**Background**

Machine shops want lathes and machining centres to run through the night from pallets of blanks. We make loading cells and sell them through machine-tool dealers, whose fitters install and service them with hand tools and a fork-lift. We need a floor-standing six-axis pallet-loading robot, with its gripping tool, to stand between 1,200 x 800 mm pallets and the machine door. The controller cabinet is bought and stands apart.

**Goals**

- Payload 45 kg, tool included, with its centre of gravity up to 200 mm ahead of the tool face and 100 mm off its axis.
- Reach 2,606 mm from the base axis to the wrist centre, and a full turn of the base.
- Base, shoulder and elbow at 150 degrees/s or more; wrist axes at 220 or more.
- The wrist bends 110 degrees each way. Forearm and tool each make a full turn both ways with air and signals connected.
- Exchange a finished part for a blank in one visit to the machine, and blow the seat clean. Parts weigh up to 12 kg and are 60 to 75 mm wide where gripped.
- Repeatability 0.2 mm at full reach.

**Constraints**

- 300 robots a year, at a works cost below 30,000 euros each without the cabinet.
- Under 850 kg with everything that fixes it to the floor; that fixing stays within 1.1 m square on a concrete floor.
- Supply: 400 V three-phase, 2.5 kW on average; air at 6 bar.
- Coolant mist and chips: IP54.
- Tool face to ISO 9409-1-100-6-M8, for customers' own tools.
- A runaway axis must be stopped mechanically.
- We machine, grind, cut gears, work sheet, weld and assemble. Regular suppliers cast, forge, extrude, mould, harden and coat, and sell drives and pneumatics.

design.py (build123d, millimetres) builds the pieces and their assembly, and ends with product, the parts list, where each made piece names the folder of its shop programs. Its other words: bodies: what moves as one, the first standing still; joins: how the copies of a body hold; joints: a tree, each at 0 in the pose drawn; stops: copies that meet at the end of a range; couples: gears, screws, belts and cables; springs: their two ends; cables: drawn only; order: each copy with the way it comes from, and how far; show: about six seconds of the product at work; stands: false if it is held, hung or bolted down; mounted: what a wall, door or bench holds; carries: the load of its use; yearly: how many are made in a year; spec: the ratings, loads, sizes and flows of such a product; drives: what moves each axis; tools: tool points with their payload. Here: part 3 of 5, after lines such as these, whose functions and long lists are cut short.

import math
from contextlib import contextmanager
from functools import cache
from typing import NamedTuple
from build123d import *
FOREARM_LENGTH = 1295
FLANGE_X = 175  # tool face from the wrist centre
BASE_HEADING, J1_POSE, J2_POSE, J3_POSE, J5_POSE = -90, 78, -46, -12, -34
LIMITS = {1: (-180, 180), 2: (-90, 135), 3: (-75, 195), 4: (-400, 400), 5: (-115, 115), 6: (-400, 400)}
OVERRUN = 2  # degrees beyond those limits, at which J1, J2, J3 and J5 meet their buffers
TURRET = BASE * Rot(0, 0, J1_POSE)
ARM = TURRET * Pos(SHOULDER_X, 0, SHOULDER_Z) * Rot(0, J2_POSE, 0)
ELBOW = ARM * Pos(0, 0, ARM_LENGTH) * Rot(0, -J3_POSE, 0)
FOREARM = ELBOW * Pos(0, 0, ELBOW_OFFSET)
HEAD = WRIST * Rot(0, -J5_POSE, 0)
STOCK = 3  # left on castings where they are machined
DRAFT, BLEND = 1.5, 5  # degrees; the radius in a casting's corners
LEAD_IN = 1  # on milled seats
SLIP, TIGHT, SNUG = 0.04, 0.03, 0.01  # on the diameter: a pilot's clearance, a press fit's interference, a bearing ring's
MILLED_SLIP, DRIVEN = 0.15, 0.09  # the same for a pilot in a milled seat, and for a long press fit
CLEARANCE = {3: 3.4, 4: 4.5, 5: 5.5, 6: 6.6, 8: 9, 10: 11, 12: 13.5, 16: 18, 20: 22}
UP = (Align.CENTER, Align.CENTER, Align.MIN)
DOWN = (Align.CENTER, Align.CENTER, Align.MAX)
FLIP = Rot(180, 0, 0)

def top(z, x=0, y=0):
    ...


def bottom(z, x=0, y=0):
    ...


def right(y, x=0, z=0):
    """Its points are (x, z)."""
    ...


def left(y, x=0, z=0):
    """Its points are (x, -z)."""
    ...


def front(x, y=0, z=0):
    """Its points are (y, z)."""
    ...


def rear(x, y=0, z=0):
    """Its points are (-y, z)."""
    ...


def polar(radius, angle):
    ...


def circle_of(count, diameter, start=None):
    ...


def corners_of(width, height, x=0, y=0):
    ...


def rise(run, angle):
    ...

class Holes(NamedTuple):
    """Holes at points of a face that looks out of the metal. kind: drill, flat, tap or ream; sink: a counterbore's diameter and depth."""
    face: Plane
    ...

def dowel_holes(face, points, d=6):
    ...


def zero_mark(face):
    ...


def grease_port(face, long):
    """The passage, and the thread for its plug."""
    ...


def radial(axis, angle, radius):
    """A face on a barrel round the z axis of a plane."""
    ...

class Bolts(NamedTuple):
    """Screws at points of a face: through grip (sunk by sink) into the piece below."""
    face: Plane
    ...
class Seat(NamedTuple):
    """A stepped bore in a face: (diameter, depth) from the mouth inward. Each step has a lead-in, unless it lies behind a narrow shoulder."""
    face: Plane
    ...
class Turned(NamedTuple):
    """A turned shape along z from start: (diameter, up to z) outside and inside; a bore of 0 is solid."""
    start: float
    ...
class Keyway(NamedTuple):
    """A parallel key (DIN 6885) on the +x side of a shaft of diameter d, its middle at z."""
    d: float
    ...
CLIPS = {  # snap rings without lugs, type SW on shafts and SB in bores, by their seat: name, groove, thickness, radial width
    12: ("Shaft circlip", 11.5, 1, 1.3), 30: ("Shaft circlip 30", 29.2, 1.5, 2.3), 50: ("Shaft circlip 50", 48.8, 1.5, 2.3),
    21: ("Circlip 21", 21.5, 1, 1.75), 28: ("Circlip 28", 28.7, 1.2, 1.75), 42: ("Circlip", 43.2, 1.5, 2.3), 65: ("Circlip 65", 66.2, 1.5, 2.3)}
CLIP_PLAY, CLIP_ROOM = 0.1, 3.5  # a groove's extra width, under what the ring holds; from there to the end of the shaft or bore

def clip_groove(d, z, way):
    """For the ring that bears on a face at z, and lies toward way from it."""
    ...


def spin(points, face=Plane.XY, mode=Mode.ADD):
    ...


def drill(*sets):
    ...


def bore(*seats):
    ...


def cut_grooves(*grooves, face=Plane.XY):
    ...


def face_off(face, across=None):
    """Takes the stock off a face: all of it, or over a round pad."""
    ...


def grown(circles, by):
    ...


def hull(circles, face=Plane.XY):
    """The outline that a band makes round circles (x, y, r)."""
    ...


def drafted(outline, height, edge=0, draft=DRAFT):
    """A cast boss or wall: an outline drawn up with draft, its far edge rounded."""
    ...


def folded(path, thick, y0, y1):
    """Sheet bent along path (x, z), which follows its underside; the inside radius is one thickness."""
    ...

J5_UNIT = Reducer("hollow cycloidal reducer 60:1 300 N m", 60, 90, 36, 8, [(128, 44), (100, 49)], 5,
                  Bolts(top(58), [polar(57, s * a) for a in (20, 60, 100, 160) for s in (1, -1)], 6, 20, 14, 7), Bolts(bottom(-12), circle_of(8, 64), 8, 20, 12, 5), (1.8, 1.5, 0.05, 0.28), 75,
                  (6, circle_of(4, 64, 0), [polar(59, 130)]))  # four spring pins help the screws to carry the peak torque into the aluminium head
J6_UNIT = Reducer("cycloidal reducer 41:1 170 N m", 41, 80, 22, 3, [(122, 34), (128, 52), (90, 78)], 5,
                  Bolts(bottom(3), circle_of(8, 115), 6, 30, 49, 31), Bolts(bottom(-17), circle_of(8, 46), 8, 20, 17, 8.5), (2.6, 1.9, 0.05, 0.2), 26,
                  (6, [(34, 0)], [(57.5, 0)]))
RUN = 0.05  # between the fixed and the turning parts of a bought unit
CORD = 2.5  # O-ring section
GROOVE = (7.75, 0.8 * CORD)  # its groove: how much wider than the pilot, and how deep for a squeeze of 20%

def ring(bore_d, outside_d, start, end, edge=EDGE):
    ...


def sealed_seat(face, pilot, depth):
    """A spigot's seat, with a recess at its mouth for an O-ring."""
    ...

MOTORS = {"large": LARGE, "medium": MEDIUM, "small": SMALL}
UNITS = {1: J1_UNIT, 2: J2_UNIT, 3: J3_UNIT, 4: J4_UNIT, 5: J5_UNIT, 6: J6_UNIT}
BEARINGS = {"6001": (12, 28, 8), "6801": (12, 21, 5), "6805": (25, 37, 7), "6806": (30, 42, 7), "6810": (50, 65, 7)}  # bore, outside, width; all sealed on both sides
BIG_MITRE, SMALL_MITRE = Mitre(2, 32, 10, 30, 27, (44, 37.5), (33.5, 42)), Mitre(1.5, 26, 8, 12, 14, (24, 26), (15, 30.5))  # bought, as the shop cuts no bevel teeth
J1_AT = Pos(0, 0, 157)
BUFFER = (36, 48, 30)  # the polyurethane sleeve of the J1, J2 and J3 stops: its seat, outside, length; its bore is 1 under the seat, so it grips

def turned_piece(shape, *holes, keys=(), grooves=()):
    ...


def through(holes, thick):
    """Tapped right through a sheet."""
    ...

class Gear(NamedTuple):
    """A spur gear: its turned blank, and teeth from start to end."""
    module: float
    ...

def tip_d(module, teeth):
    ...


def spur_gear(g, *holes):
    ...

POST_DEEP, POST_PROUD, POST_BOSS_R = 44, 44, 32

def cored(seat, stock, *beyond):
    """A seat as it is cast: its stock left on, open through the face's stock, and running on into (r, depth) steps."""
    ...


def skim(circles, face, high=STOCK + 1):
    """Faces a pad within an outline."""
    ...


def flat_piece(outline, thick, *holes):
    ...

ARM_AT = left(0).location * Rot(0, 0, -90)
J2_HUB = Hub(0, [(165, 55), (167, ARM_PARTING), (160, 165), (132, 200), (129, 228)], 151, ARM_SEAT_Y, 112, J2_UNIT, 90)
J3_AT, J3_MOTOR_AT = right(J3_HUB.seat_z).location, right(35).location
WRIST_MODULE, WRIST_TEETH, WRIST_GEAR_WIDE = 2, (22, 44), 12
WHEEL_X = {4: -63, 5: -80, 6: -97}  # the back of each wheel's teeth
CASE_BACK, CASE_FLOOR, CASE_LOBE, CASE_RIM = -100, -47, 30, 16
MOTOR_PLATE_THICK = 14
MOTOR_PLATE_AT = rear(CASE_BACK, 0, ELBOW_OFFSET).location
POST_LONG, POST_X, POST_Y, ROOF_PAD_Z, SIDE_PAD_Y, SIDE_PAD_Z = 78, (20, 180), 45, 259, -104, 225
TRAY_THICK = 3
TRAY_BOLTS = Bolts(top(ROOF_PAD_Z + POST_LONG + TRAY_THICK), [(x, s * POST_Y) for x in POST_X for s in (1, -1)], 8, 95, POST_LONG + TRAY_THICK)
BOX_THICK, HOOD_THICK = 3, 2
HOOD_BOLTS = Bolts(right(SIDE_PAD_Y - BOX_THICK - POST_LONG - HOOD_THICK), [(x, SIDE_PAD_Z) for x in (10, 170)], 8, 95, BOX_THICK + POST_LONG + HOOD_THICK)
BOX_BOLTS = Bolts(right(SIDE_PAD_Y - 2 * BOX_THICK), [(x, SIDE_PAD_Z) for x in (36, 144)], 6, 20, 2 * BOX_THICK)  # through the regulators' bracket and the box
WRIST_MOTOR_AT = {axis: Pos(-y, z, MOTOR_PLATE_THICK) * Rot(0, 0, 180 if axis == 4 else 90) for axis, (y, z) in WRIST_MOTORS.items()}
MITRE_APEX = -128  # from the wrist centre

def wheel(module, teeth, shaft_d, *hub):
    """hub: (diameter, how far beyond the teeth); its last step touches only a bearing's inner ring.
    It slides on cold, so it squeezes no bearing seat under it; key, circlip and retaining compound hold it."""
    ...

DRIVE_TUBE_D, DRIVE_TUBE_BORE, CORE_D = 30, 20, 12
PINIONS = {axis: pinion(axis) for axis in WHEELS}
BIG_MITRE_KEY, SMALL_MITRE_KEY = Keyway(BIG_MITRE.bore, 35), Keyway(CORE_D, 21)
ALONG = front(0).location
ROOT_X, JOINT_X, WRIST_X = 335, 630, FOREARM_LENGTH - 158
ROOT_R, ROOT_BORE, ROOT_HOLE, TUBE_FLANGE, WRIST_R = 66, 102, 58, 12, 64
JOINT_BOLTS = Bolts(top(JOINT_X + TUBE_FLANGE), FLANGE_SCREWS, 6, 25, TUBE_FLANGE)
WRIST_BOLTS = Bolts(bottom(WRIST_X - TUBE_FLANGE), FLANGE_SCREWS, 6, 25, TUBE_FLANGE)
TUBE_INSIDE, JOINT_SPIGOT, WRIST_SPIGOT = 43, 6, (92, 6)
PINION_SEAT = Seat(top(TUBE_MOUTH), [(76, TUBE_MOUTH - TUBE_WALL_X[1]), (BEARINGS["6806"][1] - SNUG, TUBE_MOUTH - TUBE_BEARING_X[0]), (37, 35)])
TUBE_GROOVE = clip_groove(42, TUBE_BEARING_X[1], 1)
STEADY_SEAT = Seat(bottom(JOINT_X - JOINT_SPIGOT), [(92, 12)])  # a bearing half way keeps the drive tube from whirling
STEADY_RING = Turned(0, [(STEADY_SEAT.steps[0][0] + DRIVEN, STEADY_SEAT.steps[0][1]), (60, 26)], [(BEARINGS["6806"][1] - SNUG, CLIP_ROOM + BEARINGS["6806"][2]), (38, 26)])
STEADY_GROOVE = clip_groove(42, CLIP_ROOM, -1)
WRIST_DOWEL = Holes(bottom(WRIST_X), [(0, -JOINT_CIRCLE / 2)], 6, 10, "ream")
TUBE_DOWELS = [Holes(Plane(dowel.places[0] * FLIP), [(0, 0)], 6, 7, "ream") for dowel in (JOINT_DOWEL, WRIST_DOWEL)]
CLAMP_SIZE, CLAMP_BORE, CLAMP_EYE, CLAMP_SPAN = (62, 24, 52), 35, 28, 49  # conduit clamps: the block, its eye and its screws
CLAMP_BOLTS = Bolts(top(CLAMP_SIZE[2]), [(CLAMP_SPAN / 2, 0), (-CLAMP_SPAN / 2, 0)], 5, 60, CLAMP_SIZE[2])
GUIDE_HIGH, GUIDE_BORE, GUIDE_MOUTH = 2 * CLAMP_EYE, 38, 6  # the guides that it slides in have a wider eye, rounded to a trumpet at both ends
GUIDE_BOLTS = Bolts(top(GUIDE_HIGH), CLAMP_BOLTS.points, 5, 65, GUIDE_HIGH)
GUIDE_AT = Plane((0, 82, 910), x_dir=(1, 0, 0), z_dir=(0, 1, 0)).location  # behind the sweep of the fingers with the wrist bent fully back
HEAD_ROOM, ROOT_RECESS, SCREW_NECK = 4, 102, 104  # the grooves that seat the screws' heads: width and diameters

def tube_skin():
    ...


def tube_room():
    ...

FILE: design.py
def make_forearm_tube():
    with BuildPart() as tube:
        add(tube_skin())
        add(tube_room(), mode=Mode.SUBTRACT)
        face_off(bottom(JOINT_X - JOINT_SPIGOT))
        face_off(PINION_SEAT.face)
        for face, d, high in ((bottom(JOINT_X), ROOT_BORE, JOINT_SPIGOT), (top(WRIST_X), *WRIST_SPIGOT)):  # the two spigots
            r = (d - MILLED_SLIP) / 2
            spin([(r, 0), (70, 0), (70, high), (r - LEAD_IN, high), (r, high - LEAD_IN)], face, Mode.SUBTRACT)
        for bolts in (JOINT_BOLTS, WRIST_BOLTS):  # seats for the screws' heads
            spin(ring(SCREW_NECK, 140, 0, HEAD_ROOM, 0), bolts.face, Mode.SUBTRACT)
        bore(PINION_SEAT, STEADY_SEAT)
        cut_grooves(TUBE_GROOVE)
        drill(JOINT_BOLTS.clear, WRIST_BOLTS.clear, *TUBE_DOWELS, GUIDE_BOLTS.tapped.moved(GUIDE_AT))
    return tube.part


def make_steady_ring():
    return turned_piece(STEADY_RING, grooves=[STEADY_GROOVE])


# ---------------------------------------------------------------- Wrist base: the neck, and the side case with its gears
COLLAR_BACK, COLLAR_FRONT, WRIST_NECK_R = WRIST_X - FOREARM_LENGTH, -128, 40
SIDE_INNER, SIDE_FLOOR, SIDE_RIM, SIDE_COVER_THICK = 75, 94, 131, 8
SIDE_MODULE, SIDE_TEETH, SIDE_GEAR_Y = 2, 32, {5: 97, 6: 114}
SIDE_CASE = [(0, 0, 48), (MITRE_APEX, 0, 48)]
J5_AT = left(36).location
COLLAR_SEAT = sealed_seat(rear(COLLAR_BACK), WRIST_SPIGOT[0], WRIST_SPIGOT[1] + 0.5)
J5_SEAT = Seat(right(SIDE_INNER), [(J5_UNIT.case[0][0] + 1, 5), (J5_UNIT.pilot, 10.5), (40, 20)])
CROSS_BEARING_Y = (BIG_MITRE.hub[1], 82)
CROSS_SEAT = Seat(left(SIDE_FLOOR, MITRE_APEX), [(BEARINGS["6806"][1] - SNUG, SIDE_FLOOR - CROSS_BEARING_Y[0]), (38, 58)])
CROSS_FACE, CROSS_GROOVE = left(0, MITRE_APEX), clip_groove(42, CROSS_BEARING_Y[1] + BEARINGS["6806"][2], 1)
IDLER_HOLE = Holes(left(SIDE_FLOOR, MITRE_APEX / 2), [(0, 0)], CORE_D + SNUG - TIGHT, 9, "ream")
SIDE_BOLTS = Bolts(left(SIDE_RIM + SIDE_COVER_THICK), [(42.5, 0), (MITRE_APEX - 42.5, 0), *[(x, s * 42.5) for x in (0, MITRE_APEX / 2, MITRE_APEX) for s in (1, -1)]], 5, 16, SIDE_COVER_THICK)
SIDE_COVER_AT = left(SIDE_RIM).location
SIDE_PLUG = through(Holes(top(SIDE_COVER_THICK), [(-32, 26), (MITRE_APEX + 32, -26)], 10, 0, "tap"), SIDE_COVER_THICK)  # grease inlet and outlet
MITRE_PORTS = [Holes(right(-38, MITRE_APEX + 20), [(0, 0)], 10, 17, "tap"), Holes(bottom(-WRIST_R, COLLAR_BACK + 15), [(0, 0)], 10, 30, "tap")]  # the same for the neck's mitre gears
WRIST_MARK = zero_mark(top(70.5, 0, SIDE_INNER + 7))
FROM_FOREARM = Pos(-FOREARM_LENGTH, 0, 0) * ALONG
WRIST_BASE_HOLES = {"collar": WRIST_BOLTS.tapped.moved(FROM_FOREARM), "dowel": WRIST_DOWEL.moved(FROM_FOREARM), "J5 case": J5_UNIT.case_bolts.clear.moved(J5_AT), "idler": IDLER_HOLE, "cover": SIDE_BOLTS.tapped,
                    "J5 dowel": J5_UNIT.case_dowels.mate.moved(J5_AT)}


@cache
def wrist_base_skin():
    neck = [(MITRE_APEX, 0, WRIST_NECK_R), (MITRE_APEX - 18, 26, 10), (MITRE_APEX - 18, -26, 10)]
    with BuildPart() as skin:
        add(drafted(hull(neck, right(SIDE_INNER + 1)), SIDE_INNER + 39, 9, 0))
        add(drafted(hull([(0, 0, 71), (MITRE_APEX, 0, 49.5)], right(SIDE_FLOOR)), SIDE_FLOOR - SIDE_INNER, 2))
        fillet(skin.edges(Select.NEW), BLEND)
        spin([(0, COLLAR_BACK - STOCK), (WRIST_R, COLLAR_BACK - STOCK), (WRIST_R, COLLAR_FRONT - 4), (WRIST_R - 4, COLLAR_FRONT), (42, COLLAR_FRONT + 5), (0, COLLAR_FRONT + 5)], front(0))
        add(drafted(hull(grown(SIDE_CASE, 0.6), left(SIDE_FLOOR)), SIDE_RIM - SIDE_FLOOR + STOCK, draft=1))
    return skin.part


@cache
def wrist_base_room():
    with BuildPart() as room:
        spin([(0, -24), (30, -24), (35.5, -18), (35.5, 39), (16, 39), (16, SIDE_FLOOR + 1), (0, SIDE_FLOOR + 1)], left(0, MITRE_APEX))
        spin([(0, COLLAR_BACK - STOCK), (38, COLLAR_BACK - STOCK), (38, COLLAR_FRONT - 10), (30, COLLAR_FRONT - 2), (0, COLLAR_FRONT - 2)], front(0))
        extrude(hull(grown(SIDE_CASE, -11), left(SIDE_FLOOR)), amount=SIDE_RIM - SIDE_FLOOR + STOCK)
    return room.part

def make_wrist_base():
    with BuildPart() as base:
        add(wrist_base_skin())
        add(wrist_base_room(), mode=Mode.SUBTRACT)
        face_off(left(SIDE_RIM))
        face_off(COLLAR_SEAT.face, 2 * WRIST_R + 4)
        bore(COLLAR_SEAT, J5_SEAT, CROSS_SEAT)
        cut_grooves(CROSS_GROOVE, face=CROSS_FACE)
        drill(*WRIST_BASE_HOLES.values(), *MITRE_PORTS, WRIST_MARK)
    return base.part


SIDE_COVER_PIN = Holes(bottom(0), [(MITRE_APEX / 2, 0)], CORE_D + TIGHT, 3.5, "ream")  # blind, to keep the grease in


def make_side_cover():
    return flat_piece(hull(SIDE_CASE), SIDE_COVER_THICK, SIDE_BOLTS.clear.within(SIDE_COVER_AT), SIDE_COVER_PIN, SIDE_PLUG)


SIDE_GEARS = {5: wheel(SIDE_MODULE, SIDE_TEETH, 30 + SNUG), 6: wheel(SIDE_MODULE, SIDE_TEETH, CORE_D, (15, 1.5))}  # z runs inward from the teeth to the hub
SIDE_GEAR_END = {axis: y + WRIST_GEAR_WIDE for axis, y in SIDE_GEAR_Y.items()}
# An idler's bearing lies between a shoulder and a circlip in the gear, and between a collar and a circlip on the pin
IDLER_LIP, IDLER_HUB, IDLER_BEARING = 2, (36, 13.5), BEARINGS["6001"][2]
IDLER = Gear(SIDE_MODULE, SIDE_TEETH, Turned(0, [(tip_d(SIDE_MODULE, SIDE_TEETH), WRIST_GEAR_WIDE), IDLER_HUB], [(25, IDLER_LIP), (BEARINGS["6001"][1] - SNUG, IDLER_HUB[1])]), 0, WRIST_GEAR_WIDE, False,
             grooves=(clip_groove(28, IDLER_LIP + IDLER_BEARING, 1),))
IDLER_SPAN = (SIDE_GEAR_Y[5] + IDLER_LIP, SIDE_GEAR_END[6] - IDLER_LIP)  # over both bearings
IDLER_PIN = Turned(SIDE_FLOOR - 8, [(CORE_D + SNUG, IDLER_SPAN[0] + IDLER_BEARING), (16, IDLER_SPAN[1] - IDLER_BEARING), (CORE_D, SIDE_RIM + SIDE_COVER_PIN.depth - 0.5)])
IDLER_PIN_GROOVES = [clip_groove(CORE_D, y, way) for y, way in zip(IDLER_SPAN, (-1, 1))]
SLEEVE_END, SHAFT_END = SIDE_GEAR_END[5] + CLIP_ROOM, SIDE_GEAR_END[6] + 3
CROSS_SLEEVE = Turned(BIG_MITRE.start, [(30 + SNUG, CROSS_BEARING_Y[0] + 7), (34, CROSS_BEARING_Y[1]), (30 + SNUG, SLEEVE_END)],
                      [(21 - SNUG, SMALL_MITRE.hub[1] + 5), (16, SLEEVE_END - 5), (21 - SNUG, SLEEVE_END)])
SLEEVE_KEYS, SLEEVE_GROOVE = [BIG_MITRE_KEY, Keyway(30, SIDE_GEAR_END[5] - WRIST_GEAR_WIDE / 2)], clip_groove(30, SIDE_GEAR_END[5], 1)
GEAR_SPACER = Turned(CROSS_BEARING_Y[1] + BEARINGS["6806"][2], [(34, SIDE_GEAR_Y[5])], [(30.1, SIDE_GEAR_Y[5])], 0.3)  # from the bearing's inner ring to the J5 side gear
CROSS_SHAFT, CROSS_KEYS = Turned(SMALL_MITRE.start, [(CORE_D, SHAFT_END)]), [SMALL_MITRE_KEY, Keyway(CORE_D, SIDE_GEAR_END[6] - 7)]
SIDE_GEAR_GROOVE = clip_groove(CORE_D, SIDE_GEAR_END[6], 1)
CENTRE_BEARING_Y = -SMALL_MITRE.hub[1] - BEARINGS["6001"][2]
CENTRE_SHAFT, CENTRE_KEYS = Turned(CENTRE_BEARING_Y - 3, [(CORE_D, SHAFT_END)]), [Keyway(CORE_D, -SMALL_MITRE_KEY.z), CROSS_KEYS[1]]
CENTRE_GROOVES = [clip_groove(CORE_D, CENTRE_BEARING_Y, -1), SIDE_GEAR_GROOVE]


def make_side_gear(axis):
    return spur_gear(SIDE_GEARS[axis])


def make_idler():
    return spur_gear(IDLER)


def make_idler_pin():
    return turned_piece(IDLER_PIN, grooves=IDLER_PIN_GROOVES)


def make_cross_sleeve():
    return turned_piece(CROSS_SLEEVE, keys=SLEEVE_KEYS, grooves=[SLEEVE_GROOVE])


def make_gear_spacer():
    return turned_piece(GEAR_SPACER)


def make_cross_shaft():
    return turned_piece(CROSS_SHAFT, keys=CROSS_KEYS, grooves=[SIDE_GEAR_GROOVE])


def make_centre_shaft():
    return turned_piece(CENTRE_SHAFT, keys=CENTRE_KEYS, grooves=CENTRE_GROOVES)


# ---------------------------------------------------------------- Wrist head
HEAD_R, HEAD_HALF, NOSE_X, NOSE_HALF, RING_THICK = 81, 72, 100, 64, 10
J6_AT = rear(NOSE_X + J6_UNIT.seat).location
NOSE_SEAT = Seat(front(NOSE_X), [(J6_UNIT.pilot, 27)])
CARRIER_SEAT = Seat(left(40), [(J5_UNIT.output_d, 4)])
RING_PILOT, CAP_PILOT = 104, 70
RING_SEAT = sealed_seat(right(-HEAD_HALF), RING_PILOT, 15)
RING_AT, CAP_AT = RING_SEAT.face.location, RING_SEAT.face.offset(RING_THICK).location
WRIST_RING = Turned(-5, [(RING_PILOT - MILLED_SLIP, 0), (154, RING_THICK)], [(67, 3), (CAP_PILOT, RING_THICK - GROOVE[1]), (CAP_PILOT + GROOVE[0], RING_THICK)])
RING_BOLTS = Bolts(top(RING_THICK), circle_of(8, 138), 5, 16, RING_THICK, 4)
QUILL = SMALL_MITRE.hub[1] - HEAD_HALF - RING_THICK  # the cap reaches in, and holds the centre shaft both ways by a bearing that starts here, right behind its mitre gear
WRIST_CAP = Turned(QUILL - CLIP_ROOM, [(40, -6), (CAP_PILOT - SLIP, 0), (104, 18)], [(BEARINGS["6001"][1] - SNUG, QUILL + BEARINGS["6001"][2]), (23, QUILL + 13), (0, 18)])
CAP_GROOVE = clip_groove(28, QUILL, -1)
CAP_BOLTS = Bolts(top(18), circle_of(6, 88), 5, 20, 18, 6)
CAP_PLUG = Holes(top(18), [(27, 0)], 10, 27, "tap")
CAP_CENTRE = Holes(top(18), [(0, 0)], 4, 2)
HEAD_OUTLET = grease_port(top(NOSE_HALF, 64), 43)  # its plug lies flush, to pass the neck
HEAD_MARK = zero_mark(top(HEAD_R - 1.5, 0, HEAD_HALF - 6))
# The J5 stops: a pad on the nose's bottom and top meets the neck where that is solid, round its cross bearing
WRIST_PAD_THICK, WRIST_PAD = 14, [(x, y, 4) for x, y in corners_of(40, 14)]
WRIST_PAD_SEAT = [(x, y, 5) for x, y in corners_of(50, 14, 5)]  # milled in from the nose's front
WRIST_PAD_FACES = [bottom(-60, 74, 47), top(60, 74, 47)]  # for the lower and the upper limit
WRIST_PAD_BOLTS = [Bolts(face.offset(WRIST_PAD_THICK), [(4, 0), (17, 0)], 5, 16, WRIST_PAD_THICK, 9) for face in WRIST_PAD_FACES]  # clear of where the neck presses
HEAD_HOLES = {"carrier": J5_UNIT.output_bolts.clear.moved(J5_AT), "J6 case": J6_UNIT.case_bolts.tapped.moved(J6_AT), "ring": RING_BOLTS.tapped.moved(RING_AT),
              "J5 dowels": J5_UNIT.carrier_dowels.mate.moved(J5_AT)._replace(depth=J5_UNIT.output_bolts.grip + 0.5), "J6 dowel": J6_UNIT.case_dowels.mate.moved(J6_AT)}


@cache
def head_skin():
    end, lean = HEAD_HALF + STOCK, rise(HEAD_HALF + STOCK, DRAFT)
    nose = [(y * (NOSE_HALF - 14), z * (NOSE_HALF - 14 - (1.5 if y else 0)), 14) for y, z in ((1, 1), (0, 1), (-1, 1), (-1, -1), (0, -1), (1, -1))]
    with BuildPart() as skin:
        spin([(0, -end), (HEAD_R - lean, -end), (HEAD_R, 0), (HEAD_R - lean, end), (0, end)], left(0))
        extrude(hull(nose, front(0)), amount=NOSE_X + STOCK)
        fillet(skin.edges(Select.NEW), 2 * BLEND)
    return skin.part


@cache
def head_room():
    end, wall, mouth, carrier = HEAD_HALF + STOCK, J5_AT.position.Y - J5_UNIT.output_bolts.grip, RING_PILOT / 2 - STOCK, J5_UNIT.output_d / 2 - STOCK
    with BuildPart() as room:
        spin([(0, -end), (mouth, -end), (mouth, -58), (60, -58), (65, -52), (65, wall - 6), (59, wall), (20, wall), (20, 39), (carrier, 39), (carrier, 40), (64, 40), (66, 43), (67, end), (0, end)], left(0))
        cored(NOSE_SEAT, STOCK, (24, 24), (24, 50))
    return room.part


def make_wrist_head():
    with BuildPart() as head:
        add(head_skin())
        add(head_room(), mode=Mode.SUBTRACT)
        for face in (left(HEAD_HALF), RING_SEAT.face, NOSE_SEAT.face):
            face_off(face)
        bore(NOSE_SEAT, CARRIER_SEAT, RING_SEAT)
        for face in WRIST_PAD_FACES:
            skim(WRIST_PAD_SEAT, face, 6)
        drill(*HEAD_HOLES.values(), *HEAD_OUTLET, HEAD_MARK, *[bolts.tapped for bolts in WRIST_PAD_BOLTS])
    return head.part


def make_wrist_pad():
    return flat_piece(hull(WRIST_PAD), WRIST_PAD_THICK, WRIST_PAD_BOLTS[0].clear.within(WRIST_PAD_FACES[0].location))


RING_HOLES = [RING_BOLTS.clear, CAP_BOLTS.tapped.moved(Pos(0, 0, RING_THICK))]


def make_wrist_ring():
    return turned_piece(WRIST_RING, *RING_HOLES)


def make_wrist_cap():
    return turned_piece(WRIST_CAP, CAP_BOLTS.clear, CAP_PLUG, CAP_CENTRE, grooves=[CAP_GROOVE])


# ---------------------------------------------------------------- Tool flange (ISO 9409-1-100-6-M8) and double gripper
TOOL_AT = front(FLANGE_X).location
FLANGE_THICK, FLANGE_D, FLANGE_RECESS, FLANGE_CIRCLE, ADAPTER_LONG = 23, 125, (63, 6), 100, 65
END_CAP = (24, 7)  # closes the grease room behind the flange
TOOL_FLANGE = Turned(-FLANGE_THICK - 2, [(FLANGE_D, 0)], [(J6_UNIT.output_d, -FLANGE_THICK), (END_CAP[0], -FLANGE_RECESS[1]), (FLANGE_RECESS[0], 0)])
ADAPTER_BOLTS = Bolts(top(ADAPTER_LONG), circle_of(6, FLANGE_CIRCLE, 0), 8, 30, ADAPTER_LONG, 47)
FLANGE_DOWEL = Holes(top(0), [polar(FLANGE_CIRCLE / 2, -90)], 8, 10, "ream")
FLANGE_HOLES = [J6_UNIT.output_bolts.clear._replace(face=top(-FLANGE_RECESS[1])), ADAPTER_BOLTS.tapped, FLANGE_DOWEL]
FLANGE_BACK_HOLES = [J6_UNIT.carrier_dowels.mate.moved(J6_AT).within(TOOL_AT), zero_mark(radial(top(4 - FLANGE_THICK), 90, FLANGE_D / 2))]
ADAPTER = Turned(-5, [(FLANGE_RECESS[0] - SLIP, 0), (FLANGE_D, ADAPTER_LONG)], [(52, ADAPTER_LONG - 8), (56, ADAPTER_LONG)])
ADAPTER_DOWEL = Holes(bottom(0), [(x, -y) for x, y in FLANGE_DOWEL.points], 8, 12, "ream")
BLOCK_SIZE, BLOCK_SPIGOT = (110, 60, 112), (56 - SLIP, 4)  # across, high, along the tool
BLOCK_AT = Pos(0, 0, ADAPTER_LONG)
BLOCK_BOLTS = Bolts(top(BLOCK_SIZE[2]), corners_of(76, 30), 8, 70, BLOCK_SIZE[2], 56)
NOZZLE_X, NOZZLE_LONG, FITTING_LONG, AIR_BORE = -18, 60, 18, 3
NOZZLE_PORT = Holes(top(BLOCK_SIZE[2]), [(NOZZLE_X, 0)], 8, 12, "tap")
FEED_PORT = Holes(front(BLOCK_SIZE[0] / 2), [(0, BLOCK_SIZE[2] - 14)], 10, 13, "tap")  # for the nozzle's hose
AIR_WAY = Holes(FEED_PORT.face, FEED_PORT.points, FEED_PORT.drill_d, BLOCK_SIZE[0] / 2 - NOZZLE_X)  # across to the nozzle
TOOL_CLAMP_AT = Plane((0, 58, ADAPTER_LONG / 2), x_dir=(0, 0, 1), z_dir=(0, 1, 0)).location
GRIPPER_Z = 62  # along the block
SEAT_AT = [Plane((0, s * BLOCK_SIZE[1] / 2, GRIPPER_Z), x_dir=(0, 0, 1), z_dir=(0, s, 0)).location for s in (1, -1)]
GRIPPER_SIZE, SEAT_SIZE = (72, 180, 72), (72, 104, 30)  # along the tool, across it, high
SEAT_BOLTS = Bolts(top(SEAT_SIZE[2]), corners_of(48, 40), 8, 30, SEAT_SIZE[2], 12)
GRIPPER_BOLTS = Bolts(top(GRIPPER_SIZE[2]), corners_of(54, 84), 8, 40, GRIPPER_SIZE[2], 48)
FENCE_SIZE, FENCE_AT = (90, 34, 12), front(SEAT_SIZE[0] / 2, 0, 20).location
FENCE_BOLTS = Bolts(top(FENCE_SIZE[2]), [(-6, -5), (6, -5)], 5, 16, FENCE_SIZE[2], 6)
SEAT_SCREWS = [Bolts(side(s * SEAT_SIZE[1] / 2, -s * 14, 22), [(0, 0)], 4, 8, 0) for side, s in ((left, 1), (right, -1))]  # a spare fixing for a hose clip in each side
JAW_TOP, JAW_SPAN, JAW_STROKE = 76, (10, 70), 16
FINGER_WIDE, FINGER_BASE, FINGER_POST, FINGER_HIGH = 25, (10, 88, 14), (34, 50), 76
FINGER_BOLTS = Bolts(top(FINGER_BASE[2]), [(0, 21), (0, 63)], 8, 25, FINGER_BASE[2])
# A pilot or a dowel locates each piece of the gripper on the one below, and a diamond pin clocks it
BLOCK_DOWEL, SEAT_DOWELS = dowel_holes(top(0), [(35, 0)]), dowel_holes(top(0), [(26, 0), (-26, 0)])
GRIPPER_DOWELS, FINGER_DOWELS = dowel_holes(top(0), [(0, 42), (0, -42)]), dowel_holes(top(0), [(7, 42), (-7, 42)])
SERRATION = (7, 5, 1)  # teeth on the gripping face: count, pitch, depth
FINGER_TEETH = [(FINGER_POST[0] + SERRATION[2] * (k % 2), FINGER_HIGH - k * SERRATION[1] / 2) for k in range(2 * SERRATION[0] + 1)]
FINGER_OUTLINE = [(FINGER_BASE[0], 0), (FINGER_BASE[1], 0), FINGER_BASE[1:], (FINGER_POST[1], FINGER_BASE[2]), (FINGER_POST[1] - 4, FINGER_HIGH), *FINGER_TEETH, (FINGER_POST[0], FINGER_BASE[2]), FINGER_BASE[::2]]


def make_tool_flange():
    return turned_piece(TOOL_FLANGE, *FLANGE_HOLES, *FLANGE_BACK_HOLES)


def make_end_cap():
    return turned_piece(Turned(0, [END_CAP], [(END_CAP[0] - 4, END_CAP[1] - 2), (0, END_CAP[1])]))


def make_gripper_adapter():
    with BuildPart() as adapter:
        spin(ADAPTER.outline)
        face_off(Plane(TOOL_CLAMP_AT))
        drill(ADAPTER_BOLTS.clear, ADAPTER_DOWEL, BLOCK_BOLTS.tapped.moved(BLOCK_AT), BLOCK_DOWEL.moved(BLOCK_AT), CLAMP_BOLTS.tapped.moved(TOOL_CLAMP_AT))
    return adapter.part


def block_outline(size, radius):
    return [(x, y, radius) for x, y in corners_of(size[0] - 2 * radius, size[1] - 2 * radius)]


def make_gripper_block():
    with BuildPart() as block:
        Box(*BLOCK_SIZE, align=UP)
        spin(Turned(-BLOCK_SPIGOT[1], [(BLOCK_SPIGOT[0], 2)], edge=LEAD_IN).outline)
        drill(BLOCK_BOLTS.clear, NOZZLE_PORT, FEED_PORT, AIR_WAY, BLOCK_DOWEL.mate, *[holes.moved(at) for at in SEAT_AT for holes in (SEAT_BOLTS.tapped, SEAT_DOWELS)])
    return block.part


SEAT_HOLES = [SEAT_BOLTS.clear, *[holes.moved(Pos(0, 0, SEAT_SIZE[2])) for holes in (GRIPPER_BOLTS.tapped, GRIPPER_DOWELS)], SEAT_DOWELS.mate]


def make_gripper_seat():
    return flat_piece(hull(block_outline(SEAT_SIZE, 4)), SEAT_SIZE[2], *SEAT_HOLES, FENCE_BOLTS.tapped.moved(FENCE_AT), *[bolts.tapped for bolts in SEAT_SCREWS])


def make_gripper_fence():
    return flat_piece(hull(block_outline(FENCE_SIZE, 5)), FENCE_SIZE[2], FENCE_BOLTS.clear)


def jaw_section(play):
    return [(s * (x + play), z + lift * play) for s, points in ((1, JAW_T), (-1, JAW_T[::-1])) for x, z, lift in points]


JAW_T = [(18, 50, -1), (18, 58, 1), (13, 58, 1), (13, JAW_TOP, 0)]
PORT_LONG, GRIPPER_WINDOW = 12, (28, 16, 18)
GRIPPER_PORTS = [left(GRIPPER_SIZE[1] / 2 + PORT_LONG, x, 20).location for x in (-18, 0, 18)]  # open, jaw sensor, close
JAW_LUG, JAW_RACK, JAW_PINION_D = (16, 20, 24), (2.9, 44, 7.5), 10  # what the piston drives, and what keeps the jaws in step


def jaw_pinion(play=0):
    return Turned(-19 - play, [(8 + 2 * play, -15 + play), (5 + 2 * play, -9 + RUN), (JAW_PINION_D, -0.5)], edge=0)


def make_gripper_pinion():
    return turned_piece(jaw_pinion())


def make_gripper_body():
    with BuildPart() as body:
        Box(*GRIPPER_SIZE, align=UP)
        chamfer(body.edges().filter_by(Axis.Z), 3)
        with BuildSketch(Plane.XZ):
            Polygon(*jaw_section(RUN), align=None)
        extrude(amount=GRIPPER_SIZE[1], both=True, mode=Mode.SUBTRACT)
        with Locations(*[(0, s * sum(JAW_SPAN) / 2, JAW_T[0][1]) for s in (1, -1)]):
            Box(JAW_LUG[0] + 1, JAW_LUG[1] + JAW_STROKE + 2 * RUN, JAW_LUG[2] + 1, align=DOWN, mode=Mode.SUBTRACT)
        with Locations((0, 0, JAW_T[0][1])):
            Box(JAW_LUG[0] + 1, sum(JAW_SPAN), JAW_RACK[2] + 1.5, align=DOWN, mode=Mode.SUBTRACT)
        spin(jaw_pinion(RUN).outline, top(JAW_T[0][1]), Mode.SUBTRACT)
        for port in GRIPPER_PORTS:
            spin(Turned(-PORT_LONG, [(10, 0)]).outline, Plane(port))
        with Locations(*[(0, s * GRIPPER_SIZE[1] / 2, 38) for s in (1, -1)]):  # the window in each end
            Box(*GRIPPER_WINDOW, mode=Mode.SUBTRACT)
        drill(GRIPPER_BOLTS.clear, GRIPPER_DOWELS.mate, *[Holes(side(x), [(-62, 34), (0, 34), (62, 34)], 8, 2, "flat") for side, x in ((front, GRIPPER_SIZE[0] / 2), (rear, -GRIPPER_SIZE[0] / 2))])
    return body.part


def make_gripper_jaw():
    with BuildPart() as jaw:
        with BuildSketch(Plane.XZ.offset(-JAW_SPAN[1])):
            Polygon(*jaw_section(0), align=None)
        extrude(amount=JAW_SPAN[1] - JAW_SPAN[0])
        with Locations((0, sum(JAW_SPAN) / 2, JAW_T[0][1])):
            Box(*JAW_LUG, align=DOWN)
        with Locations((JAW_LUG[0] / 2, sum(JAW_SPAN) / 2 - JAW_LUG[1] / 2 + 2, JAW_T[0][1] - 0.5)):
            Box(*JAW_RACK, align=Align.MAX)
        drill(*[holes.moved(Pos(0, 0, JAW_TOP)) for holes in (FINGER_BOLTS.tapped, FINGER_DOWELS)])
    return jaw.part


FINGER_ROOT = 3.5


def finger_outline(stock=0):
    with BuildSketch() as outline:
        Polygon(*[(y, z or -stock) for y, z in FINGER_OUTLINE], align=None)
        roots = [v for v in outline.vertices() if v.Y == FINGER_BASE[2] and FINGER_POST[0] <= v.X <= FINGER_POST[1]]
        fillet(roots, FINGER_ROOT)
    return outline.sketch


def make_finger():
    return flat_piece(front(-FINGER_WIDE / 2).location * finger_outline(), FINGER_WIDE, FINGER_BOLTS.clear, FINGER_DOWELS.mate)


CONDUIT_D = 34
CLAMP_SEAT = Seat(right(-CLAMP_SIZE[1] / 2, 0, CLAMP_EYE), [(CLAMP_BORE, CLAMP_SIZE[1] + 0.5)])
CONDUIT_END_LONG = CLAMP_SIZE[1] + 8  # through the tool's clamp and its nut
CLAMP_OUTLINE = [(x, z + CLAMP_SIZE[2] / 2, r) for x, z, r in block_outline(CLAMP_SIZE[::2], 2)]
GUIDE_OUTLINE = [(x, z + GUIDE_HIGH / 2, r) for x, z, r in block_outline((CLAMP_SIZE[0], GUIDE_HIGH), 2)]


def make_conduit_clamp():
    with BuildPart() as clamp:
        extrude(hull(CLAMP_OUTLINE, right(CLAMP_SIZE[1] / 2)), amount=CLAMP_SIZE[1])
        bore(CLAMP_SEAT)
        drill(CLAMP_BOLTS.clear)
    return clamp.part


def make_conduit_guide():
    with BuildPart() as guide:
        extrude(hull(GUIDE_OUTLINE, right(CLAMP_SIZE[1] / 2)), amount=CLAMP_SIZE[1])
        spin(ring(0, GUIDE_BORE, -CLAMP_SIZE[1], 0, 0), CLAMP_SEAT.face, Mode.SUBTRACT)
        fillet(guide.edges(Select.LAST).filter_by(GeomType.CIRCLE), GUIDE_MOUTH)
        drill(GUIDE_BOLTS.clear)
    return guide.part


def make_conduit_grip():
    with BuildPart() as grip:
        extrude(hull(CLAMP_OUTLINE, right(CLAMP_SIZE[1] / 2)), amount=CLAMP_SIZE[1])
        bore(CLAMP_SEAT._replace(steps=[(CONDUIT_D, CLAMP_SIZE[1] + 0.5)]))
        drill(CLAMP_BOLTS.clear)
    return grip.part


# ---------------------------------------------------------------- Hose carrier on the elbow: x to the robot's right, y forward
TRAY_AT = Pos(0, 0, ROOF_PAD_Z + POST_LONG) * Rot(0, 0, -90)
TRAY_PATH, TRAY_SPAN = [(-92, 36), (-92, 0), (192, 0), (192, 36)], (-248, 250)
CONDUIT_OUT, CONDUIT_BACK = 150, -50  # where its two runs lie across the tray
TRAY_CLAMP_AT = Pos(CONDUIT_OUT, 222, TRAY_THICK)
ARM_PATH, GUIDE_ARM_AT = [(200, 0), (270, 0), (340, 42), (396, 42)], Pos(CONDUIT_BACK, 0, TRAY_THICK) * Rot(0, 0, 90)
GUIDE_ARM_SPAN = (-33, 33)
GUIDE_ARM_BOLTS = Bolts(top(TRAY_THICK), [(214, 23), (214, -23), (238, 23), (238, -23)], 5, 16, TRAY_THICK)
FRONT_CLAMP_AT = Pos(378, 0, ARM_PATH[-1][1] + TRAY_THICK) * Rot(0, 0, -90)
POST = Turned(0, [(16, POST_LONG)], [(CLEARANCE[8], POST_LONG)])
GRIP_BOLTS, ARM_GUIDE_BOLTS = CLAMP_BOLTS._replace(length=65), GUIDE_BOLTS._replace(length=70)
# The return: the conduit is gripped on the tray and runs round a sheave. Two springs push the sheave's slider back along two rods. It pays out 512 mm
RETURN_X, SHEAVE_R, SHEAVE_Y = (CONDUIT_OUT + CONDUIT_BACK) / 2, (CONDUIT_OUT - CONDUIT_BACK) / 2, -114
SHEAVE_AT = Pos(RETURN_X, SHEAVE_Y, TRAY_THICK)  # drawn back; the heights below count from the tray's top
SHEAVE_D, SHEAVE_Z, SHEAVE_GROOVE = 182, (CLAMP_EYE - CONDUIT_D / 2, CLAMP_EYE + CONDUIT_D / 2), (SHEAVE_R + 0.5, CONDUIT_D / 2 + 0.5)  # the groove: radius to its centre, and its own
ROD_D, ROD_XS, ROD_Z, ROD_FACES = 16, (-32, 32), 59, (-233, 234)  # the last: the inner faces of their two blocks
SLIDER_Z, SLIDER_HEAD, SLIDER_STEM, SLIDER_ROOT = (ROD_Z - 12, ROD_Z + 12), (92, 62), 24, 8
SLIDER_BACK, SLIDER_NOSE = ROD_FACES[0] - SHEAVE_Y, SHEAVE_D / 2 + 1  # from the sheave's axis; each meets a block
SLIDER_TRAVEL = ROD_FACES[1] - SHEAVE_Y - SLIDER_NOSE
SLIDER_BORES = Holes(right(SLIDER_BACK), [(x, ROD_Z) for x in ROD_XS], ROD_D + 0.2, SLIDER_HEAD[1] + 0.5, "flat")
SLIDER_EYE = Holes(top(SLIDER_Z[1]), [(0, 0)], 12, SLIDER_Z[1] - SLIDER_Z[0] + 0.5, "ream")
PIN_HEAD, PIN_JOURNAL = (24, SHEAVE_Z[0] + 4), 16
SHEAVE_PIN = Turned(SHEAVE_Z[0], [PIN_HEAD, (PIN_JOURNAL - 0.2, SLIDER_Z[0]), (SLIDER_EYE.d + DRIVEN, SLIDER_Z[1] + 3)])
SHEAVE_PIN_GROOVE = clip_groove(SLIDER_EYE.d, SLIDER_Z[1], 1)
SHEAVE = Turned(SHEAVE_Z[0], [(SHEAVE_D, SHEAVE_Z[1]), (24, SLIDER_Z[0] - 0.5)], [(PIN_HEAD[0] + 1, PIN_HEAD[1]), (PIN_JOURNAL, SLIDER_Z[0] - 0.5)])
SHEAVE_HOLES = Holes(top(SHEAVE_Z[1]), circle_of(6, 106), 40, CONDUIT_D + 0.5, "flat")
ROD_BLOCK_SIZE = (88, 14, 72)
ROD_BLOCK_AT = [Pos(RETURN_X, y + s * ROD_BLOCK_SIZE[1] / 2, TRAY_THICK) * Rot(0, 0, 90 - 90 * s) for y, s in zip(ROD_FACES, (-1, 1))]
ROD_BLOCK_OUTLINE = [(x, z + ROD_BLOCK_SIZE[2] / 2, r) for x, z, r in block_outline(ROD_BLOCK_SIZE[::2], 2)]
ROD_DEEP = 11
ROD_SEATS = [Seat(right(-ROD_BLOCK_SIZE[1] / 2, x, ROD_Z), [(ROD_D + MILLED_SLIP, ROD_DEEP)]) for x in ROD_XS]
ROD_BLOCK_BOLTS = Bolts(top(ROD_BLOCK_SIZE[2]), [(17, 0), (-17, 0)], 5, 45, ROD_BLOCK_SIZE[2], 38)
ROD = Turned(ROD_FACES[0] - ROD_DEEP, [(ROD_D, ROD_FACES[1] + ROD_DEEP - 0.5)], edge=0)
ROD_AT = [left(0, RETURN_X + x, TRAY_THICK + ROD_Z).location for x in ROD_XS]
SPRING_START = ROD_FACES[0] + SLIDER_HEAD[1]
SPRING_WIRE, SPRING_D, SPRING_COILS, SPRING_FREE, SPRING_FITTED = 1.8, 22, 58, 490, ROD_FACES[1] - SPRING_START  # each 19 N drawn back, 76 N paid out; the conduit is pulled with as much
# A sensor in the tray sees the pin's head 8 before the slider's stop, and halts the robot before a wound-up conduit is pulled taut
SENSOR_HOLE = Holes(top(TRAY_THICK), [(RETURN_X, SHEAVE_Y + SLIDER_TRAVEL - 8 + PIN_HEAD[0] / 2)], 12.5, TRAY_THICK)
SENSOR_LONG, SENSOR_HIGH = 36, SHEAVE_Z[0] - 2  # below and above the tray's top
TRAY_HOLES = [GRIP_BOLTS.passing(TRAY_THICK).moved(TRAY_CLAMP_AT), GUIDE_ARM_BOLTS.passing(TRAY_THICK).moved(GUIDE_ARM_AT), *[ROD_BLOCK_BOLTS.passing(TRAY_THICK).moved(at) for at in ROD_BLOCK_AT], SENSOR_HOLE]
GUIDE_ARM_HOLES = [GUIDE_ARM_BOLTS.clear, ARM_GUIDE_BOLTS.passing(TRAY_THICK).moved(FRONT_CLAMP_AT)]


def only(holes, thick):
    """Through the first sheet alone."""
    return holes._replace(depth=thick)


def make_post():
    return turned_piece(POST)


def slider_outline():
    """A crosshead on the rods, and a stem that reaches forward between the springs."""
    (wide, long), half = SLIDER_HEAD, SLIDER_STEM / 2
    side = [(wide / 2, SLIDER_BACK), (wide / 2, SLIDER_BACK + long), (half, SLIDER_BACK + long), (half, SLIDER_NOSE)]
    with BuildSketch() as outline:
        Polygon(*side, *[(-x, y) for x, y in side[::-1]], align=None)
        at_root = lambda v: math.dist((abs(v.X), v.Y), side[2]) < 0.1
        fillet([v for v in outline.vertices() if not at_root(v)], 2)
        fillet(outline.vertices().filter_by(at_root), SLIDER_ROOT)
    return outline.sketch.face()


def make_conduit_slider():
    return flat_piece(Pos(0, 0, SLIDER_Z[0]) * slider_outline(), SLIDER_Z[1] - SLIDER_Z[0], SLIDER_BORES, SLIDER_EYE)


def make_sheave():
    with BuildPart() as sheave:
        spin(SHEAVE.outline)
        with Locations((0, 0, CLAMP_EYE)):
            Torus(*SHEAVE_GROOVE, mode=Mode.SUBTRACT)
        drill(SHEAVE_HOLES)
    return sheave.part


def make_sheave_pin():
    return turned_piece(SHEAVE_PIN, grooves=[SHEAVE_PIN_GROOVE])


def make_rod_block():
    with BuildPart() as block:
        extrude(hull(ROD_BLOCK_OUTLINE, right(ROD_BLOCK_SIZE[1] / 2)), amount=ROD_BLOCK_SIZE[1])
        bore(*ROD_SEATS)
        drill(ROD_BLOCK_BOLTS.clear)
    return block.part


def make_guide_rod():
    return turned_piece(ROD)


def make_return_spring():
    return turned_piece(Turned(0, [(SPRING_D, SPRING_FITTED)], [(SPRING_D - 2 * SPRING_WIRE, SPRING_FITTED)], 0))


def make_hose_tray():
    with BuildPart() as tray:
        add(folded(TRAY_PATH, TRAY_THICK, *TRAY_SPAN))
        drill(only(TRAY_BOLTS.clear, TRAY_THICK).within(TRAY_AT), *TRAY_HOLES)
    return tray.part


def make_guide_arm():
    with BuildPart() as arm:
        add(folded(ARM_PATH, TRAY_THICK, *GUIDE_ARM_SPAN))
        drill(*GUIDE_ARM_HOLES)
    return arm.part


# ---------------------------------------------------------------- Valve box on the elbow's side: x forward, y up, z outward
BOX_AT = right(SIDE_PAD_Y).location
BOX_X, BOX_Y, BOX_DEEP, BOX_BEVEL = (-62, 212), (193, 321), BOX_THICK + POST_LONG, 23
BOX_PATH = [(BOX_X[0], BOX_DEEP - 0.5), (BOX_X[0], 0), (BOX_X[1], 0), (BOX_X[1], BOX_DEEP - 0.5)]
HOOD_AT = Pos(BOX_X[1], 0, 0) * Rot(0, 0, 90)
HOOD_PATH = [(BOX_Y[0] - 0.5, 0), (BOX_Y[0] - 0.5, BOX_DEEP - BOX_BEVEL), (BOX_Y[0] + BOX_BEVEL, BOX_DEEP), (BOX_Y[1] - BOX_BEVEL, BOX_DEEP), (BOX_Y[1] + 0.5, BOX_DEEP - BOX_BEVEL), (BOX_Y[1] + 0.5, 0)]
GAUGE_HOLES = Holes(rear(BOX_X[0]), [(-230, 42), (-284, 42)], 10.5, BOX_THICK)
CONDUIT_HOLE = Holes(front(BOX_X[1]), [(232, 46)], 32.5, BOX_THICK)
SUPPLY_HOLE = Holes(top(BOX_THICK), [(-30, 296)], 26, BOX_THICK)
# The regulators stand on a bracket in the box. Their knobs pass a notch in the hood, which the bracket shuts, so the hood lifts off alone
REGULATOR_AT, REGULATOR_XS, REGULATOR_LONG = HOOD_AT * Pos(0, 0, BOX_THICK), (98, 146), 46  # from the box's front
REGULATOR_PATH, REGULATOR_SPAN = [(BOX_Y[0], 50), (BOX_Y[0], 0), (SIDE_PAD_Z + 12, 0)], (56, 188)
REGULATOR_HOLES = Holes(rear(BOX_Y[0]), [(-x, 23) for x in REGULATOR_XS], 20.5, BOX_THICK)
REGULATOR_FOOT = BOX_BOLTS.clear.within(BOX_AT * REGULATOR_AT)
HOOD_NOTCH = (REGULATOR_XS[0] - 22, REGULATOR_XS[1] + 22, 45)  # from, to, deep
VALVE_SIZE, VALVE_AT = (76, 56, 44), Pos(50, 286, BOX_THICK)
VALVE_BOLTS = Bolts(top(20), [(-33, 0), (33, 0)], 4, 30, 20)
EXHAUST_PORT = Holes(bottom(0, 0, 14), [(0, 0)], 12, 12, "tap")  # the valves' common exhaust; its silencer is screwed in from outside the box
EXHAUST_HOLE = EXHAUST_PORT.moved(VALVE_AT * Pos(0, 0, -BOX_THICK))._replace(d=12.5, depth=BOX_THICK, kind="drill")
BOARD_SIZE, BOARD_AT, STANDOFF = (76, 54, 1.6), Pos(148, 286, 8), (4.2, 8)
BOARD_BOLTS = Bolts(top(BOARD_SIZE[2]), corners_of(66, 44), 3, 6, BOARD_SIZE[2])
STANDOFF_HOLES = Holes(top(BOX_THICK, *tuple(BOARD_AT.position)[:2]), BOARD_BOLTS.points, STANDOFF[0], BOX_THICK + 0.5)
BOX_HOLES = [BOX_BOLTS.clear.within(BOX_AT), Holes(top(BOX_THICK), HOOD_BOLTS.points, CLEARANCE[8], BOX_THICK), GAUGE_HOLES, CONDUIT_HOLE, SUPPLY_HOLE, EXHAUST_HOLE, VALVE_BOLTS.passing(BOX_THICK).moved(VALVE_AT)]


def make_valve_box():
    (low, high), deep = BOX_Y, BOX_DEEP - 0.5
    with BuildPart() as box:
        add(folded(BOX_PATH, BOX_THICK, low, high))
        for y, s in ((low, -1), (high, 1)):
            face_off(Plane((0, y, deep - BOX_BEVEL), z_dir=(0, s, 1)))
        drill(*BOX_HOLES, STANDOFF_HOLES)
    return box.part


def make_valve_hood():
    with BuildPart() as hood:
        add(folded(HOOD_PATH, HOOD_THICK, 0, BOX_X[1] - BOX_X[0]))
        with Locations((HOOD_PATH[0][0], HOOD_NOTCH[0], 0)):
            Box(4 * HOOD_THICK, HOOD_NOTCH[1] - HOOD_NOTCH[0], HOOD_NOTCH[2], align=(Align.CENTER, Align.MIN, Align.MIN), mode=Mode.SUBTRACT)
        drill(only(HOOD_BOLTS.clear, HOOD_THICK).within(BOX_AT * HOOD_AT))
    return hood.part


def make_regulator_bracket():
    with BuildPart() as bracket:
        add(folded(REGULATOR_PATH, BOX_THICK, *REGULATOR_SPAN))
        drill(REGULATOR_HOLES, REGULATOR_FOOT)
    return bracket.part


BOARD_OUTLINE = block_outline(BOARD_SIZE, 2)


def make_valve_board():
    return flat_piece(hull(BOARD_OUTLINE), BOARD_SIZE[2], BOARD_BOLTS.clear._replace(d=3.2))


def make_valve_block():
    with BuildPart() as valves:
        Box(*VALVE_SIZE[:2], VALVE_BOLTS.grip, align=UP)
        with GridLocations(18, 1, 3, 1):
            Box(16, VALVE_SIZE[1], VALVE_SIZE[2], align=UP)
        drill(VALVE_BOLTS.clear, EXHAUST_PORT)
    return valves.part

def make_gauge():
    return turned_piece(Turned(-14, [(10, 0), (40, 20)], [(0, 18), (36, 20)]))


def make_regulator():
    return turned_piece(Turned(-REGULATOR_LONG, [(34, 0), (20, 14), (18, 38)]))


def make_conduit_gland():
    return turned_piece(Turned(-12, [(32, 0), (46, 8), (43, 30)], [(0, 6), (CLAMP_BORE, 30)]))


def make_conduit_end():
    return turned_piece(Turned(-CONDUIT_END_LONG, [(32, -CLAMP_SIZE[1] + 1), (CLAMP_BORE - 0.2, 0), (43, 24)], [(0, 4), (CLAMP_BORE, 24)]))


# ---------------------------------------------------------------- Where each copy goes, in the order of assembly
PLACES, BODIES, STEPS, JOINS, JOINTS, STOPS, COUPLES, DRIVES, SCREWS, O_RINGS = {}, {"base": []}, [[]], [], [], [], [], [], set(), set()


def xyz(vector):
    return [round(v, 5) for v in vector]


def axis_of(place):
    return Plane(place).z_dir


def copies(piece, body, places):
    known = PLACES.setdefault(piece, [])
    names = [f"{piece}-{len(known) + k + 1}" for k in range(len(places))]
    known += places
    BODIES.setdefault(body, []).extend(names)
    return names


def put(names, place, travel):
    """They come along the z axis of place, from so far; a list of moves in that frame is a path."""
    if isinstance(travel, list):
        STEPS[-1].append({"put": names, "path": [xyz((place * Pos(*move)).position - place.position) for move in travel]})
    else:
        STEPS[-1].append({"put": names, "from": xyz(axis_of(place) * math.copysign(1, travel)), "travel": abs(travel)})


def fit(piece, body, places, travel=100, onto=None, join="press"):
    places = places if isinstance(places, list) else [places]
    names = copies(piece, body, places)
    put(names, places[0], travel)
    JOINS.extend([name, onto, join] for name in names if onto)
    return names[0]


def screw(body, frame, bolts, sideways=False):
    """sideways: they lie in a waist, and each is laid in from the side first."""
    SCREWS.add((bolts.size, bolts.length))
    name, out = f"Screw M{bolts.size}x{bolts.length}", bolts.length + bolts.sink + 2
    if sideways:
        for at, point in zip(bolts.places, bolts.points):
            fit(name, body, frame * at, [(0, 0, out), (*point, 0)])
    else:
        fit(name, body, [frame * at for at in bolts.places], out)


def bolt(body, frame, bolts, sheet, way=15):
    """Screws through a sheet, with lock nuts behind it; way: how the nuts come."""
    screw(body, frame, bolts)
    fit(f"Lock nut M{bolts.size}", body, [up(frame * at, bolts.sink - bolts.grip - sheet) * FLIP for at in bolts.places], way)


def dowel(body, frame, holes, onto, kind="Dowel", turn=0):
    fit(f"{kind} {holes.d}", body, [up(frame * at, -holes.depth) * Rot(0, 0, turn) for at in holes.places], 2 * holes.depth, onto)


def locate(body, frame, holes, onto):
    """A pilot on the face's origin, or the first of two dowels, locates the next piece. A diamond pin, relieved toward that, only clocks it."""
    *first, last = holes.points
    if first:
        dowel(body, frame, holes._replace(points=first), onto)
    way = Vector(last) - Vector(*first)
    dowel(body, frame, holes._replace(points=[last]), onto, "Diamond pin", math.degrees(math.atan2(way.Y, way.X)))


def blank_off(body, frame, holes, sunk=1):
    fit("Socket plug", body, [up(frame * at, -sunk) for at in holes.places], 20)


def plug(body, frame, holes):
    fit("Grease plug", body, [frame * at for at in holes.places], 20)


@contextmanager
def aside(name, place, travel):
    """What is built on the bench first, and then goes in as one."""
    STEPS.append([])
    yield
    steps = STEPS.pop()
    STEPS[-1].append({"group": name, "steps": steps})
    put([f"@{name}"], place, travel)


class Shaft(NamedTuple):
    """A body that turns about the z axis of at; its hinge has its name."""
    name: str
    at: Location


def hinge(name, on, moves, place, **more):
    JOINTS.append({"name": name, "type": "hinge", "on": on, "moves": moves, "at": xyz(place.position), "axis": xyz(axis_of(place)), **more})
    return Shaft(name, place)


def reducer_input(axis, on, place):
    name = f"J{axis} input"
    COUPLES.append({"follows": name, "drive": f"J{axis}", "ratio": UNITS[axis].ratio, "between": [f"J{axis} reducer input-1", f"J{axis} reducer carrier-1"], "unit": True})
    return hinge(name, on, name, place)


def geared(name, on, place, driver, gears, teeth, along=(0, 0)):
    """A shaft turned so that its gear stands in the gaps of the driver's. along: where the two gears sit on their shafts."""
    own, other = place * Pos(0, 0, along[0]), driver.at * Pos(0, 0, along[1])
    angles = [math.degrees(math.atan2(to.Y, to.X)) for to in ((own.inverse() * other).position, (other.inverse() * own).position)]
    sense = math.copysign(1, Plane(own * Rot(0, 0, angles[0])).y_dir.dot(Plane(other * Rot(0, 0, angles[1])).y_dir))
    COUPLES.append({"follows": name, "drive": driver.name, "ratio": sense * teeth[1] / teeth[0], "between": gears})
    return hinge(name, on, name, place * Rot(0, 0, angles[0] + (180 - sense * angles[1] * teeth[1]) / teeth[0]))


def o_ring(bore_d, body, place, travel):
    O_RINGS.add(bore_d)
    fit(f"O-ring {bore_d}", body, place, travel)


def seal(pilot, body, place, travel):
    o_ring(round(pilot) + 2, body, place, travel)


def reducer(axis, place, case_body, carrier_body, shaft, turn=None):
    u, name = UNITS[axis], f"J{axis} reducer"
    put([*copies(f"{name} case", case_body, [place]), *copies(f"{name} bearing", case_body, [place * Pos(0, 0, z) for z in u.bearings]),
         *copies(f"{name} carrier", carrier_body, [turn or place]), *copies(f"{name} input", shaft.name, [shaft.at])], place, 100)
    seal(u.pilot, case_body, place * Pos(0, 0, u.seat - 0.4 * CORD), 150)
    seal(u.face_seal, carrier_body, place * Pos(0, 0, 0.4 * CORD), -30)
    locate(case_body, place, u.case_dowels, f"{name} case-1")
    if axis == 5:  # the head's screws draw it onto these
        dowel(carrier_body, turn, u.carrier_dowels, f"{name} carrier-1", "Spring pin")
    else:
        locate(carrier_body, turn or place, u.carrier_dowels, f"{name} carrier-1")


RATINGS = {1: (1960, 4900, 180), 2: (3720, 9300, 180), 3: (1550, 4000, 180), 4: (380, 950, 250), 5: (300, 750, 250), 6: (170, 425, 360)}  # N m rated and peak, degrees a second
PLUG_TURNS = {1: (-15, 15), 2: (0, 0), 3: (-20, -5), 4: (-8, 15), 5: (80, 50), 6: (-5, 15)}  # each toward its lead
MOTOR_AT = {}


def rotor_place(place, shaft):
    return Location(Plane(place.position, Plane(shaft.at).x_dir, axis_of(place)))


def motor(axis, size, body, place, shaft, travel, gear=None, gear_z=0):
    """With its O-ring and, if it carries one, its pinion; its plugs go on once it is screwed down."""
    m, name, rotor_at = MOTORS[size], f"{size.capitalize()} motor", rotor_place(place, shaft)
    plugs = [Pos(*at) * Rot(0, 0, turn) for at, turn in zip(m.sockets, PLUG_TURNS[axis])]
    with aside(f"J{axis} motor", place, travel):
        parts = [*copies(f"{name} stator", body, [place]), *copies(f"{name} rotor", shaft.name, [rotor_at]), *copies(f"{name} brake", body, [place]), *copies(f"{name} encoder", body, [place]),
                 *copies(f"{name} bearing", body, [place * Pos(0, 0, z) for z in m.bearings])]
        put(parts, place, 100)
        seal(m.pilot, body, place * Pos(0, 0, 0.4 * CORD), -80)
        if gear:
            fit(f"J{axis} pinion", shaft.name, up(rotor_at, gear_z), -80)
            fit("Set screw M{}x{}".format(*gear.set_screw), shaft.name, up(rotor_at, gear_z) * gear.lock.face.offset(gear.set_screw[1] + (m.shaft[0] - gear.blank.outside[-1][0]) / 2).location, 15)
    screw(body, place, m.bolts)
    fit(f"{name} plug", body, [place * at for at in plugs], 300)
    rated, peak, speed = RATINGS[axis]
    DRIVES.append({"joint": f"J{axis}", "by": parts[:2], "rated": rated, "peak": peak, "speed": speed, "brake": True, **({"with": f"J{axis - 1}"} if axis > 4 else {})})
    MOTOR_AT[axis] = m, place, plugs


def bearing(number, place, travel, inner, outer):
    """inner, outer: the body and the copy that each ring is pressed to; a ring without one is a sliding fit."""
    rings = [copies(f"Bearing {number} {side} ring", body, [place])[0] for side, (body, _) in (("inner", inner), ("outer", outer))]
    JOINS.extend([name, seat, "press"] for name, (_, seat) in zip(rings, (inner, outer)) if seat)
    put(rings, place, travel)


def key(keyway, body, shaft_at, onto):
    fit(f"Key {keyway.size[0]}", body, shaft_at * Pos(keyway.floor, 0, keyway.z), [(8, 0, 0)], onto)


def clip(groove, body, frame, travel, onto):
    fit(CLIPS[groove.d][0], body, up(frame, groove.z), travel, onto, "snap")


def up(place, z):
    return place * Pos(0, 0, z)


def buffer(body, place, onto):
    return fit("Buffer", body, up(place, -BUFFER[2]), 40, onto)


def stop_posts(axis, body, frame, sockets, casting):
    """For the lower and the upper limit."""
    for socket, limit, way in zip(sockets, RANGES[axis], (-1, 1)):
        at = frame * socket.face.location
        post = fit("Stop post", body, at, 60, casting)
        STOPS.append({"joint": f"J{axis}", "at": limit + way * OVERRUN, "between": ["Lower arm-1", buffer(body, up(at, POST_PROUD), post)]})


def held_pinion(axis):
    """It stands in its own bearing; the motor's keyed shaft slides into it later."""
    rotor, at = wrist_rotors[axis], up(rotor_place(ON_ELBOW * WRIST_MOTOR_AT[axis], wrist_rotors[axis]), pinion_z(axis))
    with aside(f"J{axis} pinion", at, 100):
        name = fit(f"J{axis} pinion", rotor.name, at)
        bearing("6805", up(at, PINIONS[axis].blank.start), -30, (rotor.name, name), ("elbow", "Elbow housing-1"))


def pinion_z(axis):
    """Its teeth's front, from the motor's flange."""
    return CASE_BACK - MOTOR_PLATE_THICK - WHEEL_X[axis] - WRIST_GEAR_WIDE


def idler(shaft, pin_seat, groove):
    """pin_seat: the pin, if its bearing is pressed on."""
    with aside(shaft.name, shaft.at, -50):
        name = fit("Idler", shaft.name, shaft.at)
        bearing("6001", up(shaft.at, IDLER_LIP), 30, ("forearm", pin_seat), (shaft.name, name))
        clip(IDLER.grooves[0], shaft.name, shaft.at, 20, name)
    clip(groove, "forearm", BETWEEN, math.copysign(30, groove.z - SLEEVE_END), "Idler pin-1")


RANGES = {axis: [limit - pose for limit in LIMITS[axis]] for axis, pose in zip(LIMITS, (J1_POSE, J2_POSE, J3_POSE, 0, J5_POSE, 0))}
TOOL, ON_ARM, ON_ELBOW = HEAD * TOOL_AT, ARM * ARM_AT, ELBOW * MOTOR_PLATE_AT
hinge("J1", "base", "turret", TURRET * J1_AT, range=RANGES[1])
hinge("J2", "turret", "lower arm", ARM * left(J2_HUB.seat_z).location, range=RANGES[2])
hinge("J3", "lower arm", "elbow", ELBOW * J3_AT, range=RANGES[3])
hinge("J4", "elbow", "forearm", up(FOREARM * ALONG, ROOT_X), range=RANGES[4])
